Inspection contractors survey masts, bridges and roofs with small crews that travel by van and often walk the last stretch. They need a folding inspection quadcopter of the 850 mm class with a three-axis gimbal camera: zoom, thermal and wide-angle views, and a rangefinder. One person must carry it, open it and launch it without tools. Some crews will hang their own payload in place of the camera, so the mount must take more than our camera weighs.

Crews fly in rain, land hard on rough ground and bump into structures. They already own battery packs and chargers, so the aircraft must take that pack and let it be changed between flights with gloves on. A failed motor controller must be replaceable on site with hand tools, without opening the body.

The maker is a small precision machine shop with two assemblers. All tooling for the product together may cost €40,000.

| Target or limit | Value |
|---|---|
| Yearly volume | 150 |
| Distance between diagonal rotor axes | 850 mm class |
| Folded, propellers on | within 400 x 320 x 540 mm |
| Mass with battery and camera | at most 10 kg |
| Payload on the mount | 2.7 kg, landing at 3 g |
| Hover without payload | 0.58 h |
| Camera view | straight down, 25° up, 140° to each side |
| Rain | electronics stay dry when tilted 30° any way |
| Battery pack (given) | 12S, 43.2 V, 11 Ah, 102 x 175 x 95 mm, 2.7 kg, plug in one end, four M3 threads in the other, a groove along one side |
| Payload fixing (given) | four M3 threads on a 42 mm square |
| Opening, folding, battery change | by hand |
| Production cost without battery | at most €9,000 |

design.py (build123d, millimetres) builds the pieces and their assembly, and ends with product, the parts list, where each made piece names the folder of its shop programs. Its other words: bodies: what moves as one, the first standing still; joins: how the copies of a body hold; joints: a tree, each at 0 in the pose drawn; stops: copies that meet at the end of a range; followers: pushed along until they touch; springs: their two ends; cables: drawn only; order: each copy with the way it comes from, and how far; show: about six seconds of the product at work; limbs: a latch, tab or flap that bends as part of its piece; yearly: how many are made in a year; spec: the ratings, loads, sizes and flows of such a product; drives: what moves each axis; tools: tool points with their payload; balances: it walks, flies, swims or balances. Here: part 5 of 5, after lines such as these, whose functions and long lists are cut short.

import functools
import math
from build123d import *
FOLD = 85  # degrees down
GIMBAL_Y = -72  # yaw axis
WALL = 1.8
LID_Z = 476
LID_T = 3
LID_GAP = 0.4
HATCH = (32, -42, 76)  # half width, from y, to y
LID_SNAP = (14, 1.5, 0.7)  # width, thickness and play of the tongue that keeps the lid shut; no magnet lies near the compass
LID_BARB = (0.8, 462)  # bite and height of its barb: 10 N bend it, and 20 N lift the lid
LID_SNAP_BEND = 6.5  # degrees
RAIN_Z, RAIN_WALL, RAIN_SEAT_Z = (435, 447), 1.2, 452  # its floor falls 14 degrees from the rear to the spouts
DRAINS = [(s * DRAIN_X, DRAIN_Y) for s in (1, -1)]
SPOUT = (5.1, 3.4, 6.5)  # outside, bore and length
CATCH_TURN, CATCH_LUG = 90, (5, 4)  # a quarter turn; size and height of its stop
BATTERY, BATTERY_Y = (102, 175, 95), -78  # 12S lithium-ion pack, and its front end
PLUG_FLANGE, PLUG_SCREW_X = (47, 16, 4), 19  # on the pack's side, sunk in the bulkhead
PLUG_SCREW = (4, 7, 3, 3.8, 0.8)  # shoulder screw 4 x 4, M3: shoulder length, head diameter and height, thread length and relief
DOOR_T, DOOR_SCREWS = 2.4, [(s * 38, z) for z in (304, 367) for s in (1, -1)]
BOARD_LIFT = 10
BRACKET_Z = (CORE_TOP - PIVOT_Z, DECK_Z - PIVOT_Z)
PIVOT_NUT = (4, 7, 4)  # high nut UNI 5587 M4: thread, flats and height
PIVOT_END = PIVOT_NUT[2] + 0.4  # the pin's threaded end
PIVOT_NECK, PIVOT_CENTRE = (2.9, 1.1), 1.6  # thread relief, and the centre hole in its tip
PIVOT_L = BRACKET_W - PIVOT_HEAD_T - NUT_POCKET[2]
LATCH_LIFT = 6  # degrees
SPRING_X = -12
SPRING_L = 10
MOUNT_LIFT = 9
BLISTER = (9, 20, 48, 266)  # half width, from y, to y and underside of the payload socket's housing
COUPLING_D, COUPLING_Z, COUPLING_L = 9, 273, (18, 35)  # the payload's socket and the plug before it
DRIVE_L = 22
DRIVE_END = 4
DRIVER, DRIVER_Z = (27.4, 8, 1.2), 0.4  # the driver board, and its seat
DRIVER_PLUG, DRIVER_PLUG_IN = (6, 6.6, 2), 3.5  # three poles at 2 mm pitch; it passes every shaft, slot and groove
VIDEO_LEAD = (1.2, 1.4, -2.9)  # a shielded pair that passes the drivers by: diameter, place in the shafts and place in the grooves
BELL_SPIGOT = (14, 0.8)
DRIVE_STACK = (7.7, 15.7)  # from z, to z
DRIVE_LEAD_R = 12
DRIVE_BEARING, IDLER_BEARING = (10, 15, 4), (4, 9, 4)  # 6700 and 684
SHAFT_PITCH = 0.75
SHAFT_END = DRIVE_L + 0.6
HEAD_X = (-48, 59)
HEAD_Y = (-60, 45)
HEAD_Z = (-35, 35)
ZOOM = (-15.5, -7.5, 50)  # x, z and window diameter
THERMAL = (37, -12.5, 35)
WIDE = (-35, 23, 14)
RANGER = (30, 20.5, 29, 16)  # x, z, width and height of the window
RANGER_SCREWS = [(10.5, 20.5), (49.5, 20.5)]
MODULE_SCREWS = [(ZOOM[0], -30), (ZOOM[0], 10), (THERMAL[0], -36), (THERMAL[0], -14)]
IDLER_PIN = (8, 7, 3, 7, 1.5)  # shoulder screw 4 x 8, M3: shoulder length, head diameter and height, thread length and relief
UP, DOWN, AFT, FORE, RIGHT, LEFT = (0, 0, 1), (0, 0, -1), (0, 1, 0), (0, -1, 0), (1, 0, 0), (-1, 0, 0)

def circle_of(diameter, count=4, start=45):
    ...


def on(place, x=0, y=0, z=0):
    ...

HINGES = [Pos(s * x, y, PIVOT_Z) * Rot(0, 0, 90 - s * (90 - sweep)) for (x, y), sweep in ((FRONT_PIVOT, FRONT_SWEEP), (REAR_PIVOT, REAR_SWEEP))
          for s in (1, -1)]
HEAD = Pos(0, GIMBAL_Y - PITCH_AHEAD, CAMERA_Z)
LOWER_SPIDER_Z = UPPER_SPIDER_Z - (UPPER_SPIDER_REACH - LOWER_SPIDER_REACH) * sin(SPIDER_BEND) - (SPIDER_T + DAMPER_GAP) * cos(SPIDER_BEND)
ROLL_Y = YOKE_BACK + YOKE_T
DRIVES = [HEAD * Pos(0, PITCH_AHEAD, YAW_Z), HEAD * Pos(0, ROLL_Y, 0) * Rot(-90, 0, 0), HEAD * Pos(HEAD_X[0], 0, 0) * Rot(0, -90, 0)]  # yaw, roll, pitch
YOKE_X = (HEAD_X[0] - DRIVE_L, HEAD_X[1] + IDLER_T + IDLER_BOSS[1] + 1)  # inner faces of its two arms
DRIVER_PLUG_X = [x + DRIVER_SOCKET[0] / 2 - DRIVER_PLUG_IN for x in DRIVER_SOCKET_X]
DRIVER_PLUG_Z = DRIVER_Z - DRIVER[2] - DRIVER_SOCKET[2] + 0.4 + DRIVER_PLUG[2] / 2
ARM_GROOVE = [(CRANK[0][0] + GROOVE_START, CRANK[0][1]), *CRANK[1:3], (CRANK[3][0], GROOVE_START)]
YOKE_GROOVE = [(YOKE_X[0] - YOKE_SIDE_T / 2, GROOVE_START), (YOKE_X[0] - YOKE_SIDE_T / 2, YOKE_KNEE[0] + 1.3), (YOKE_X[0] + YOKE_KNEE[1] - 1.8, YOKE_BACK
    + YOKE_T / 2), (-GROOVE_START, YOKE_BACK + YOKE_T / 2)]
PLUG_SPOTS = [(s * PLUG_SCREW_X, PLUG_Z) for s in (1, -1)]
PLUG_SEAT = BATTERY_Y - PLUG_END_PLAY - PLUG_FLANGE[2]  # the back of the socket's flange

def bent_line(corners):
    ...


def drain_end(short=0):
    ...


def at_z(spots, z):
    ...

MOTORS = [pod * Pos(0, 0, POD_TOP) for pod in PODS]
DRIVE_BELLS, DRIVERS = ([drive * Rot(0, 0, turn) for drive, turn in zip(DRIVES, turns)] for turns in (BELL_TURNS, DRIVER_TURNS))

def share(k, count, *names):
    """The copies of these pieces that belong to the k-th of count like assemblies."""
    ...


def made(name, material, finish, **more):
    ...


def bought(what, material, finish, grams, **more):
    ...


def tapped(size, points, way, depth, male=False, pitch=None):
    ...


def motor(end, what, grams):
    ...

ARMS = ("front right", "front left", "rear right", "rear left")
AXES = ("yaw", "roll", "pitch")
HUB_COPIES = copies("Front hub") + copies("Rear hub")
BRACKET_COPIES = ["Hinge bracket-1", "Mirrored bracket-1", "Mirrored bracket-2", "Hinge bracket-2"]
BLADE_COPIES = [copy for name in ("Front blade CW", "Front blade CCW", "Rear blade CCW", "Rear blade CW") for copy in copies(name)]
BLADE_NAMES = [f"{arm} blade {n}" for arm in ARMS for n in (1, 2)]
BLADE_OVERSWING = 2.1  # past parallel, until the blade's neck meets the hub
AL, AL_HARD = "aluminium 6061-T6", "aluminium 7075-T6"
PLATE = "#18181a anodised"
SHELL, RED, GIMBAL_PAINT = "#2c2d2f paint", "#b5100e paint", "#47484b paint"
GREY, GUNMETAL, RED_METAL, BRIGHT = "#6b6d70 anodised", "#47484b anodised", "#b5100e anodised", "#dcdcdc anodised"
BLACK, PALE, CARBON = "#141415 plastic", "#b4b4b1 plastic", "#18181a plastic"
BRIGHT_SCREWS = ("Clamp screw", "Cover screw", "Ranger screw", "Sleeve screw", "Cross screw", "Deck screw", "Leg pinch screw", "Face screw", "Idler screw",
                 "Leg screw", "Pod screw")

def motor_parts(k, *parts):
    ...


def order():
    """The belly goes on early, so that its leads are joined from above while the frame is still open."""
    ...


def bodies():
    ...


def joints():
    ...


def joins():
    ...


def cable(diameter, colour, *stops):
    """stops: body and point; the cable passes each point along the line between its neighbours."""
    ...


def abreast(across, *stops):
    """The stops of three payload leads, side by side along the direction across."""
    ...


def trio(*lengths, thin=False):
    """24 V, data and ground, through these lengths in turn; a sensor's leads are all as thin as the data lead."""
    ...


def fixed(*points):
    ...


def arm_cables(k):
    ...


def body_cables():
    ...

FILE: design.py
def gimbal_cables():
    def head(body, *points):
        return [(body, on(HEAD, *point)) for point in points]

    def driver(k, *points):
        return [(("yaw arm", "yoke", "camera")[k], on(DRIVERS[k], x, 0, z)) for x, z in points]

    back, left, plug, low = ROLL_Y + DRIVE_L, YOKE_X[0], BLISTER[1] - COUPLING_L[1], DRIVER_PLUG_Z
    tails = [x + DRIVER_PLUG[0] for x in DRIVER_PLUG_X]
    inlet = [(0, 6), (-0.3, 2), (-1.8, low + 1.6), (tails[0] + 1, low), (tails[0], low)]
    outlet = [(tails[1], low), (tails[1] + 1, low), (14, low - 0.7)]
    crank, bow = ([bent_line(groove).position_at(n / 14) for n in range(15)] for groove in (ARM_GROOVE, YOKE_GROOVE))
    mount = fixed((0, plug, COUPLING_Z), (0, plug - 6, COUPLING_Z - 0.5), (0, plug - 20, LOWER_SPIDER_Z + 8), (0, GIMBAL_Y + 9, LOWER_SPIDER_Z + 8),
                  (0, GIMBAL_Y + 2, LOWER_SPIDER_Z + 6.5), (0, GIMBAL_Y, LOWER_SPIDER_Z + 2.5), (0, GIMBAL_Y, LOWER_SPIDER_Z - 4))
    arm = head("yaw arm", *((0, p.X, p.Y) for p in crank), (0, back + 4.5, 6), (0, back + 3, 1.2), (0, back, 0), (0, back - 3, 0))
    yoke = head("yoke", *reversed([tuple(p) for p in bow]), (left - 4, 6, 0), (left - 2.8, 1.2, 0), (left, 0, 0), (left + 3, 0, 0))
    camera = head("camera", (HEAD_X[0] + 3.3, 15, 0), (HEAD_X[0] + 5, 22, 0), (HEAD_X[0] + 8, 28.5, 0), (HEAD_X[0] + 14, 32, 0), (-25, HEAD_Y[1] - 9, 0))
    runs = (trio(abreast(RIGHT, *mount, *driver(0, *inlet))) + trio(abreast(RIGHT, *driver(0, *outlet), *arm), abreast(UP, *driver(1, *inlet)))
            + trio(abreast(UP, *driver(1, *outlet), *yoke, *driver(2, *inlet))) + trio(abreast(UP, *driver(2, *outlet[:2]), *camera)))
    diameter, inner, beside = VIDEO_LEAD
    into = [(4.5, 9, beside), (4.8, 3, beside), (2, 1.4, -1.8), (-3, inner, -0.5)]  # from a groove into a shaft: over the bell, along the arm, and across it
    past = [(inner, 6), (inner, -0.5), (2.6, -3.8), (5.5, -5.1), (9, -5.1)]  # through a driver's middle, and under its outlet
    video = (fixed((0, plug, COUPLING_Z - inner), (0, plug - 6, COUPLING_Z - 2), (0, plug - 20, LOWER_SPIDER_Z + 6.5), (0, GIMBAL_Y + 9, LOWER_SPIDER_Z + 6.5),
                   (0, GIMBAL_Y + 3, LOWER_SPIDER_Z + 5.5), *((0, GIMBAL_Y + inner, LOWER_SPIDER_Z + z) for z in (2.5, 0)))
             + driver(0, *past) + head("yaw arm", *((beside, p.X, p.Y) for p in crank), *((x, back + over, z) for over, z, x in into))
             + driver(1, *past) + head("yoke", *((p.X, p.Y, beside) for p in reversed(bow)), *((left - over, y, z) for over, y, z in into))
             + driver(2, *past) + [(body, point + Vector(UP) * beside) for body, point in camera])
    runs.append(cable(diameter, "grey", *video))
    for x, y, z in ((ZOOM[0], HEAD_Y[0] + 86.5, ZOOM[1]), (THERMAL[0] - 6, HEAD_Y[0] + 56.5, THERMAL[1]), (WIDE[0], HEAD_Y[0] + 24.5, WIDE[1]),
                    (RANGER[0], HEAD_Y[0] + 43.5, RANGER[1])):
        runs += trio(abreast(RIGHT, *head("camera", (x, y, z), (max(x, -20), HEAD_Y[1] - 9, min(z, 18)))), thin=True)
    for drive, body in zip(DRIVES, ("yaw arm", "yoke", "camera")):  # three phases from each driver to its stator
        runs += [cable(0.7, "brown", *((body, on(drive, DRIVE_LEAD_R + x, y, z)) for z in (DRIVER_Z, DRIVE_STACK[0]))) for x, y in circle_of(0.9, 3)]
    return runs


LID_OPEN = round(2 * math.degrees(math.atan((LID_T + LID_GAP) / LID_T)), 1)
SPREAD = {name: 90 for name in BLADE_NAMES}
SPIN = [f"{name} rotor" for name in ARMS]

product = {
    "name": "Folding inspection quadcopter with gimbal camera",
    "yearly": 150,
    "pieces": {  # every screw in metal, and each drive shaft, is set with medium threadlocker
        **made("Core", AL, RED_METAL), **made("Deck", AL, PLATE), **made("Floor", AL, PLATE), **made("Post", AL, "aluminium"),
        **made("Upper shell", "PA12", SHELL), **made("Lid", "PA12", SHELL), **made("Lower shell", "PA12", SHELL), **made("Front band", "PA12", RED),
        **made("Rear band", "PA12", RED),
        **made("Side panel", "PA12", BLACK), **made("Battery door", "PA12", SHELL), **made("Battery catch", "PA12", BLACK), **made("Battery tray", "PA12",
            BLACK), **made("Aerial mount", "PA12", BLACK), **made("Rain tray", "PA12", BLACK), **made("Receiver stand", "PA12", BLACK),
        **made("Drain pipe", "aluminium 6061-T4", "black anodised"),
        **made("Power board", "FR4", "green"), **made("Leg socket", AL, GUNMETAL), **made("Tee", AL, GUNMETAL), **made("Foot", "rubber EPDM", "black rubber"),
        **made("Hinge bracket", AL_HARD, GUNMETAL), **made("Mirrored bracket", AL_HARD, GUNMETAL), **made("Root sleeve", AL_HARD, GREY), **made("Latch", AL_HARD, GREY),
        **made("Pivot pin", "alloy steel 42CrMo4", "brass",
               threads=tapped(PIVOT_NUT[0], [(0, 0, -PIVOT_L - PIVOT_END)], UP, PIVOT_END - PIVOT_NECK[1], male=True)),
        **made("Latch spring", "stainless steel 304", "stainless steel"), **made("Pod", AL, RED_METAL), **made("Pod cover", AL, RED_METAL),
        **made("Pod gasket", "silicone", "#7a0c0a rubber"),
        **made("Front tip guard", "rubber EPDM", "black rubber"), **made("Rear tip guard", "rubber EPDM", "black rubber"),
        **made("Front hub", AL_HARD, BRIGHT), **made("Rear hub", AL_HARD, BRIGHT), **made("Hub plate", AL_HARD, BRIGHT),
        **made("Front blade CW", "PA6-GF30", PALE), **made("Front blade CCW", "PA6-GF30", PALE), **made("Rear blade CW", "PA6-GF30", PALE),
        **made("Rear blade CCW", "PA6-GF30", PALE), **made("Blade bush", "phosphor bronze", "bronze"),
        **made("Upper spider", "aluminium 5052-H32", GREY), **made("Lower spider", "aluminium 5052-H32", GREY), **made("Drive base", AL, GUNMETAL),
        **made("Drive bell", AL, GUNMETAL, threads=tapped(DRIVE_BEARING[0], [(0, 0, DRIVE_L - DRIVE_END)], UP, DRIVE_END + BELL_SPIGOT[1], pitch=SHAFT_PITCH)),
        **made("Drive shaft", "stainless steel 303", "stainless steel", threads=tapped(DRIVE_BEARING[0], [(0, 0, SHAFT_END)], DOWN, DRIVE_END + 1.5, male=True,
            pitch=SHAFT_PITCH)),
        **made("Yaw arm", AL, GUNMETAL), **made("Yoke", AL, GUNMETAL), **made("Pad cap", "aluminium 5052-H32", GUNMETAL), **made("Camera housing", "PA12",
            GIMBAL_PAINT), **made("Camera face", AL, GUNMETAL), **made("Camera back", AL, GUNMETAL),
        **made("Idler plate", AL, GUNMETAL), **made("Back gasket", "foam", "black foam"), **made("Face gasket", "foam", "black foam"),  # closed-cell EPDM
        **made("Roof gasket", "foam", "black foam"),  # closed-cell EPDM too
        **{name: {"bought": standard} | ({"finish": "stainless steel"} if name in BRIGHT_SCREWS else {}) for standard, names in {
            "BEARING 684": ["Idler bearing outer", "Idler bearing inner"],
            "INSERT M3x4": ["Insert"],
            "ISO2338 2x16": ["Lid pin"],
            "ISO2338 3x30": ["Latch pin"],
            "ISO2338 3x10": ["Bracket dowel"],
            "ISO2338 2x6": ["Stop pin"],
            "ISO7089 M2.5": ["Idler washer"],
            "ISO7380 M3x25": ["Mount screw"],
            "ISO7380 M3x12": ["Socket screw", "Upper post screw", "Catch screw"],
            "ISO7380 M3x8": ["Band screw", "Deck screw", "Lower post screw", "Tip screw"],
            "ISO7380 M3x6": ["Board screw"],
            "ISO7380 M3x10": ["Door screw"],
            "ISO7380 M4x12": ["Bracket screw"],
            "ISO7380 M4x8": ["Motor screw"],
            "ISO7380 M2.5x4": ["Cross screw", "Pod screw", "Leg screw"],
            "ISO7380 M2.5x6": ["Module screw"],
            "ISO7380 M2.5x10": ["Ranger screw"],
            "ISO10642 M3x6": ["Floor screw"],
            "ISO4762 M3x10": ["Shell screw", "Leg pinch screw", "Sleeve screw"],
            "ISO4762 M3x8": ["Clamp screw"],
            "ISO4762 M3x25": ["Hub screw"],
            "ISO4762 M2.5x16": ["Cover screw"],
            "ISO4762 M2.5x10": ["Base screw"],
            "ISO4762 M2.5x8": ["Bell screw"],
            "ISO4762 M2.5x5": ["Spider screw"],
            "ISO4762 M2x6": ["Face screw"],
            "TAPPING 2.2x6.5": ["Aerial screw", "Idler screw"],
            "TAPPING 2.2x13": ["Back screw"],
            "TAPPING 2.9x19": ["Fan screw"],
        }.items() for name in names},
        "Arm tube": bought("carbon fibre tube 25 x 23, cut and cross-drilled", "carbon fibre", CARBON, 33),
        "Leg": bought("carbon fibre tube 20 x 17, cut and cross-drilled", "carbon fibre", CARBON, 46),
        "Skid": bought("carbon fibre tube 16 x 14", "carbon fibre", CARBON, 20),
        "Skid plug": bought("ribbed end plug for tube dia. 16 x 1", "LDPE", "#d8d8d8 plastic", 1.5),
        "Pivot bush": bought("flanged bronze bush 6 x 8 x 4, flange 12", "phosphor bronze", "bronze", 1.2),
        "Pivot spring": bought("disc spring 12 x 6.2 x 0.8, free height 1.1, 950 N at 0.9", "stainless spring steel", "stainless steel", 0.5),
        "Pivot nut": bought("high hexagon nut UNI 5587 M4, class 8", "steel", "zinc steel", 0.9, threads=tapped(PIVOT_NUT[0], [(0, 0, 0)], UP, PIVOT_NUT[2])),
        "Lead spool": bought("aluminium round spacer M6 x 14, plain, outside 16, anodised", "aluminium", "black anodised", 6.5),
        "Blade pin": bought("hardened dowel pin ISO 8734, 6 x 20", "stainless steel 440C, hardened", "stainless steel", 4.4),
        **{name: bought(f"shoulder screw 4 x {length}, M3", "stainless steel", "stainless steel", grams,
                        threads=tapped(3, [(0, 0, -relief)], DOWN, thread - relief, male=True))
           for name, (length, _, _, thread, relief), grams in (("Idler pin", IDLER_PIN, 1.9), ("Plug screw", PLUG_SCREW, 1.4))},
        "Plunger body": bought("smooth ball plunger 6 x 7, 8 to 18 N", "stainless steel", "stainless steel", 0.6),
        "Plunger ball": bought("smooth ball plunger 6 x 7, 8 to 18 N", "stainless steel", "stainless steel", 0.5),
        "Drop spacer": bought("round spacer M3 x 18, plain, outside 4.5", "brass", "nickel", 1.2),
        "Blade washer": bought("PTFE thrust washer 6.2 x 14 x 0.5", "PTFE", "white plastic", 0.1),
        **dict.fromkeys(("Wave washer", "Catch spring"), bought("wave washer 6.4 x 12, free height 1.2, 100 N at 0.6", "stainless spring steel",
            "stainless steel", 0.2)),
        **dict.fromkeys(("Drop washer", "Tip washer", "Catch washer"), bought("large washer ISO7093 M3, 9 x 0.8", "stainless steel", "stainless steel", 0.35)),
        "Catch spacer": bought("aluminium round spacer M3 x 6, plain, outside 6", "aluminium", "aluminium", 0.3),
        "Tip spacer": bought("aluminium round spacer M3 x 3, plain, outside 6", "aluminium", "aluminium", 0.2),
        "Battery pad": bought("adhesive foam strip 8 x 80 x 1.5 with a slip film", "foam", "black foam", 0.2),
        "Sleeve grommet": bought("slit oval cable grommet 13 x 17", "silicone", "black rubber", 0.3),
        "Pad grommet": bought("slit cable grommet for a 14 mm hole", "silicone", "black rubber", 0.1),
        "Tube bung": bought("slit three-hole cable seal insert for a 23 mm bore; it wraps round the leads", "silicone", "black rubber", 3.8),
        "Phase seal": bought("slit three-hole cable seal for a 14 x 6 slot", "silicone", "black rubber", 0.5),
        "Shaft liner": bought("slit silicone sleeving, 6 bore", "silicone", "white rubber", 0.35),
        "Lead sleeve": bought("silicone sleeving, 1.7 bore", "silicone", "white rubber", 0.02),
        **dict.fromkeys(("Arm cord", "Yoke cord"), bought("silicone sealing cord 5 x 3, cut to length", "silicone", "#3a3b3d rubber", 1.6)),
        "Payload coupling": bought("snap-in panel socket with push-pull plug, 6 pins, 30 V 6 A", "PA6 and brass", "black plastic", 12),
        "Cable bush": bought("slit oval cable grommet 18 x 10 x 15", "silicone", "black rubber", 0.7),
        "Grommet": bought("slit four-hole cable seal for a 14 mm hole", "silicone", "black rubber", 0.8),
        "Vent patch": bought("adhesive vent membrane 10 mm, watertight", "PTFE on acrylic adhesive", "white plastic", 0.03),
        "Balance weight": bought("adhesive balance weight 80 g", "steel", "zinc steel", 80),
        "Board standoff": bought("hexagon standoff M3 x 10, male-female, brass", "brass", "brass", 2, threads=tapped(3, [(0, 0, BOARD_LIFT)], DOWN, 9)
                                 + tapped(3, [(0, 0, 0)], DOWN, 6, male=True)),
        "Mount standoff": bought("hexagon standoff M3 x 9, female-female, brass", "brass", "nickel", 1.6, threads=tapped(3, [(0, 0, 0)], UP, MOUNT_LIFT / 2)
                                 + tapped(3, [(0, 0, MOUNT_LIFT)], DOWN, MOUNT_LIFT / 2)),
        "Damper": bought("gimbal damper ball, silicone rubber, 10 mm neck", "silicone", "black rubber", 2.5),
        "Foam pad": bought("double-sided foam tape pad 16 x 24 x 1.5", "foam", "grey foam", 0.3),
        "Thermal pad": bought("adhesive thermal pad 0.5 mm", "silicone", "grey rubber", 1.5),
        **motor("Front", "brushless outrunner motor 6014, 180 KV, 50 V 1800 W", (45, 150, 102)),
        **motor("Rear", "brushless outrunner motor 5412, 240 KV, 50 V 1200 W", (36, 112, 82)),
        "Speed controller": bought("three-phase speed controller 12S 60 A, 100 V, with bullet sockets 4 and 3.5 and a signal socket", "aluminium and FR4", "black anodised", 55),
        "Battery": bought("lithium-ion pack 12S 43.2 V 11 Ah in a keyed hard case, with protection board, fuse and thermistor", "lithium-ion cells",
                          "#26324a plastic", 2700,
                          threads=tapped(3, [(x, BATTERY_Y + BATTERY[1], z) for x, z in DOOR_SCREWS], FORE, 7)),
        "Battery socket": bought("anti-spark blind-mate blade socket 60 V 150 A, for floating mount", "PA6 and brass", "yellow plastic", 19,
                                 threads=tapped(3, [(x, PLUG_SEAT, z) for x, z in PLUG_SPOTS], AFT, PLUG_FLANGE[2])),
        "Converter": bought("DC-DC converter 24 V 5 A, limiting at 6 A, input 36 to 100 V", "aluminium", "aluminium", 55),
        "Fuse holder": bought("adhesive fuse holder with AWG 20 tails and a mini blade fuse 4 A 32 V", "PA6 and brass", "black plastic", 4),
        "Flight controller": bought("flight controller with inertial sensors, 5 V 2.5 W", "aluminium and FR4", "#e06a10 plastic", 70),
        "Radio": bought("control and video radio 12 V 5 W", "aluminium and FR4", "black anodised", 55),
        "Satellite receiver": bought("satellite receiver with compass and patch aerial, 5 V 0.5 W", "ABS and FR4", "black plastic", 32),
        "Aerial": bought("whip aerial 2.4 GHz", "TPE over brass", "black plastic", 8),
        "Arming switch": bought("snap-in push button 12 mm with lamp, 5 V", "PA6", "black plastic", 5),
        "Fan frame": bought("brushless motor fan 40 x 40 x 10, 5 V 0.6 W", "pbt, glass-filled", "black plastic", 9),
        "Fan rotor": bought("brushless motor fan 40 x 40 x 10, 5 V 0.6 W", "pbt, glass-filled", "dark grey plastic", 6),
        "Drive stator": bought("frameless gimbal motor 33 x 8, 24 V 0.15 N m", "copper on silicon steel", "copper", 30),
        "Drive magnets": bought("frameless gimbal motor 33 x 8, 24 V 0.15 N m", "neodymium in a steel ring", "nickel", 16),
        **dict.fromkeys(("Drive bearing outer", "Drive bearing inner"), bought("thin-section ball bearing 6700 ZZ, 10 x 15 x 4", "bearing steel", "steel", 0.9)),
        "Drive spring": bought("bearing preload wave spring 13.2 x 14.8, free height 2.6, 35 N at 1.5", "stainless spring steel", "stainless steel", 0.2),
        "Drive spacer": bought("ground spacer sleeve 10 x 11.4 x 5", "stainless steel", "stainless steel", 0.9),
        "Drive shim": bought("shim ring 10 x 11.4 x 0.5", "stainless steel", "stainless steel", 0.1),
        "Encoder ring": bought("diametral ring magnet 14.4 x 11.55 x 2", "neodymium", "nickel", 1),
        "Encoder board": bought("gimbal axis driver 24 V 1.5 A with magnetic encoder and two 6.5 A sockets, looped through", "FR4", "green plastic", 3),
        "Driver plug": bought("keyed low-profile crimp plug, 3 poles, 2 mm pitch, 6.5 A on AWG 20", "PA6 and brass", "white plastic", 0.2),
        "Zoom camera": bought("4K zoom block camera 12 V 3 W", "glass and polymer", "black plastic", 190,
                              threads=tapped(2.5, at_z(MODULE_SCREWS[:2], HEAD_Z[0] + 3), UP, 5)),
        "Thermal camera": bought("thermal camera core 640 x 512 with 19 mm lens, 5 V 1 W", "aluminium", "black anodised", 65,
                                 threads=tapped(2.5, at_z(MODULE_SCREWS[2:], HEAD_Z[0] + 3), UP, 5)),
        "Wide camera": bought("wide-angle camera module 5 V 0.5 W", "polymer", "black plastic", 6),
        "Rangefinder": bought("laser rangefinder module 5 V 1 W", "aluminium", "black anodised", 24,
                              threads=tapped(2.5, [(x, HEAD_Y[0] + 1.5, z) for x, z in RANGER_SCREWS], AFT, 4)),
        "Video processor": bought("video encoder and gimbal controller with inertial sensor, 24 V 5 W", "FR4", "green plastic", 45),
        "Zoom window": bought("coated glass window 50 x 1.5", "glass", "clear", 6.5),
        "Thermal window": bought("germanium window 35 x 1.5", "germanium", "#10201c plastic", 7),
        "Wide window": bought("coated glass window 14 x 1.5", "glass", "clear", 0.6),
        "Ranger window": bought("coated glass window 29 x 16 x 1.5", "glass", "clear", 1.5),
    },
    "bodies": bodies(),
    "joins": joins(),
    "joints": joints(),
    "stops": [stop for k, name in enumerate(ARMS) for stop in (
        *({"joint": f"{name} fold", "at": angle, "between": [f"Root sleeve-{k + 1}", BRACKET_COPIES[k]]} for angle in (0, FOLD)),
        {"joint": f"{name} latch", "at": 0, "between": share(k, 4, "Latch", "Root sleeve")}, {"joint": f"{name} latch", "at": LATCH_LIFT,
            "between": [f"Latch-{k + 1}", "Deck-1"]})]
    + [{"joint": name, "at": angle, "between": [BLADE_COPIES[n], HUB_COPIES[n // 2]]} for n, name in enumerate(BLADE_NAMES) for angle in (-BLADE_OVERSWING, 180
        + BLADE_OVERSWING)]
    + [{"joint": "lid", "at": angle, "between": ["Lid-1", "Upper shell-1"]} for angle in (0, LID_OPEN)]
    + [{"joint": "catch", "at": angle, "between": ["Battery catch-1", "Rear band-1"]} for angle in (0, CATCH_TURN)]
    + [{"joint": "battery", "at": 0, "between": ["Battery-1", "Battery tray-1"]}],
    "limbs": [{"name": "lid snap", "of": "Lid-1", "at": [0, HATCH[2] - LID_SNAP[2] - LID_SNAP[1] / 2, LID_Z - WALL], "axis": list(LEFT), "range": [0, LID_SNAP_BEND],
               "box": [[-LID_SNAP[0], HATCH[2] - 4, LID_BARB[1] - 4], [LID_SNAP[0], HATCH[2] + 1.5, LID_Z - WALL - 0.1]]}],
    "followers": [{"joint": "catch ball", "between": ["Plunger ball-1", "Rear band-1"], "toward": -1}],
    "springs": [{"copy": f"Latch spring-{k + 1}", "from": [f"{name} latch", list(on(HINGES[k], SPRING_X, 0, BRACKET_Z[1] - SPRING_L))],
                 "to": ["frame", list(on(HINGES[k], SPRING_X, 0, BRACKET_Z[1]))]} for k, name in enumerate(ARMS)],
    "drives": [{"joint": f"{name} rotor", "by": motor_parts(k, "windings", "bell"), "rated": (0.9, 0.5)[k // 2], "peak": (2.4, 1.4)[k // 2],
                "speed": (6500, 8000)[k // 2] * 6} for k, name in enumerate(ARMS)]
    + [{"joint": f"gimbal {name}", "by": share(k, 3, "Drive stator", "Drive magnets"), "rated": 0.15, "peak": 0.3, "speed": 120} for k, name in enumerate(AXES)]
    + [{"joint": "fan", "by": ["Fan frame-1", "Fan rotor-1"], "rated": 0.0005, "peak": 0.001, "speed": 36000}],
    "tools": [{"on": "Lower spider-1", "at": [0, GIMBAL_Y, LOWER_SPIDER_Z], "payload_kg": 2.7}],
    "balances": True,
    # Rails: 43.2 V (50.4 full) from the battery through its socket and two 10 AWG pairs to the power board's studs, 21 A hovering.
    # The board bears all outlets at their peak, 160 A; the flight controller reads current and voltage on its second supply cable, and allows 90 A.
    # 24 V 5 A from the converter, whose feed has a 5 A fuse: three gimbal drivers at 1.5 A for seconds, and 0.45 A for processor and sensors; under 2 A lasting.
    # A 4 A fuse in its output opens on a lasting 5.4 A, below its 6 A limit; behind it the coupling bears 6 A, plugs and drivers 6.5 A and the AWG 20 leads 7.5 A.
    # Two of 5 V 1 A for the flight controller, either of which carries its 0.72 A, and 12 V 1 A for the radio: each is fused and clamped on the board.
    # Rotor motors: three phase leads that plug into the speed controller in each pod. An arm harness, a 14 AWG pair (45 A peak in front, 35 A behind)
    # and a signal pair, runs from three sockets of that controller to an XT60 outlet of the power board and to the flight controller.
    # A controller is changed by its cover alone; an arm comes off, with its harness, by its pivot pin, as the XT60 passes the bracket.
    # Gimbal motors and encoders: a driver in each drive, chained by its two sockets on the payload leads (24 V from the converter, data from the radio),
    # which pass the payload coupling and end at the video processor; this feeds the four sensors. Their one data core is the gimbal's control bus.
    # The video has a shielded pair of its own, unbroken from the processor to the coupling, whose six pins are 24 V, ground, bus, the pair and its shield;
    # from there one cable takes bus and pair to the radio.
    # Satellite receiver, fan and arming switch: 5 V and signals from the flight controller.
    # The arming switch and the radio's kill command cut the motor signals.
    # White and grey cables, the converter's feed and the aerial leads have several cores in one sheath
    "cables": [run for k in range(4) for run in arm_cables(k)] + body_cables() + gimbal_cables(),
    "order": order(),
    "show": [
        {"move": SPREAD, "seconds": 0.8},
        {"move": {**{name: 720 for name in SPIN}, "gimbal pitch": 70, "gimbal yaw": 50, "fan": 720}, "seconds": 1.4, "steady": True},
        {"move": {**{name: 1440 for name in SPIN}, "gimbal pitch": 20, "gimbal yaw": -60, "gimbal roll": 25, "fan": 1440}, "seconds": 1.4, "steady": True},
        {"move": {**{name: 1800 for name in SPIN}, "gimbal pitch": 0, "gimbal yaw": 0, "gimbal roll": 0}, "seconds": 0.9},
        {"move": {**{name: 0 for name in SPREAD}, **{f"{name} latch": LATCH_LIFT for name in ARMS}}, "seconds": 0.7},
        {"move": {f"{name} fold": FOLD for name in ARMS}, "seconds": 1.3},
    ],
    "spec": {
        "grams": 8100,
        "volts": 50.4,
        "watts": 700,  # hovering without payload; with the camera about 900 W, and 28 minutes
        "run_hours": 0.58,
        "flows": [{"of": "water", "bar": 0, "in": [x, y, RAIN_Z[0]], "out": [x, *drain_end(1)], "bore": SPOUT[1] - 0.5} for x, y in DRAINS],  # rain, by its weight
        "loads": [{"on": "Pod-1", "newtons": 90, "way": list(UP), "at": list(MOTORS[0].position)},  # full thrust: 30 N m at a front hinge
                  {"on": "Pod-3", "newtons": 57, "way": list(UP), "at": list(MOTORS[2].position)},
                  {"on": "Lower spider-1", "newtons": 80, "way": list(DOWN), "at": [0, GIMBAL_Y, LOWER_SPIDER_Z]}],  # the rated payload in a 3 g landing
    },
}
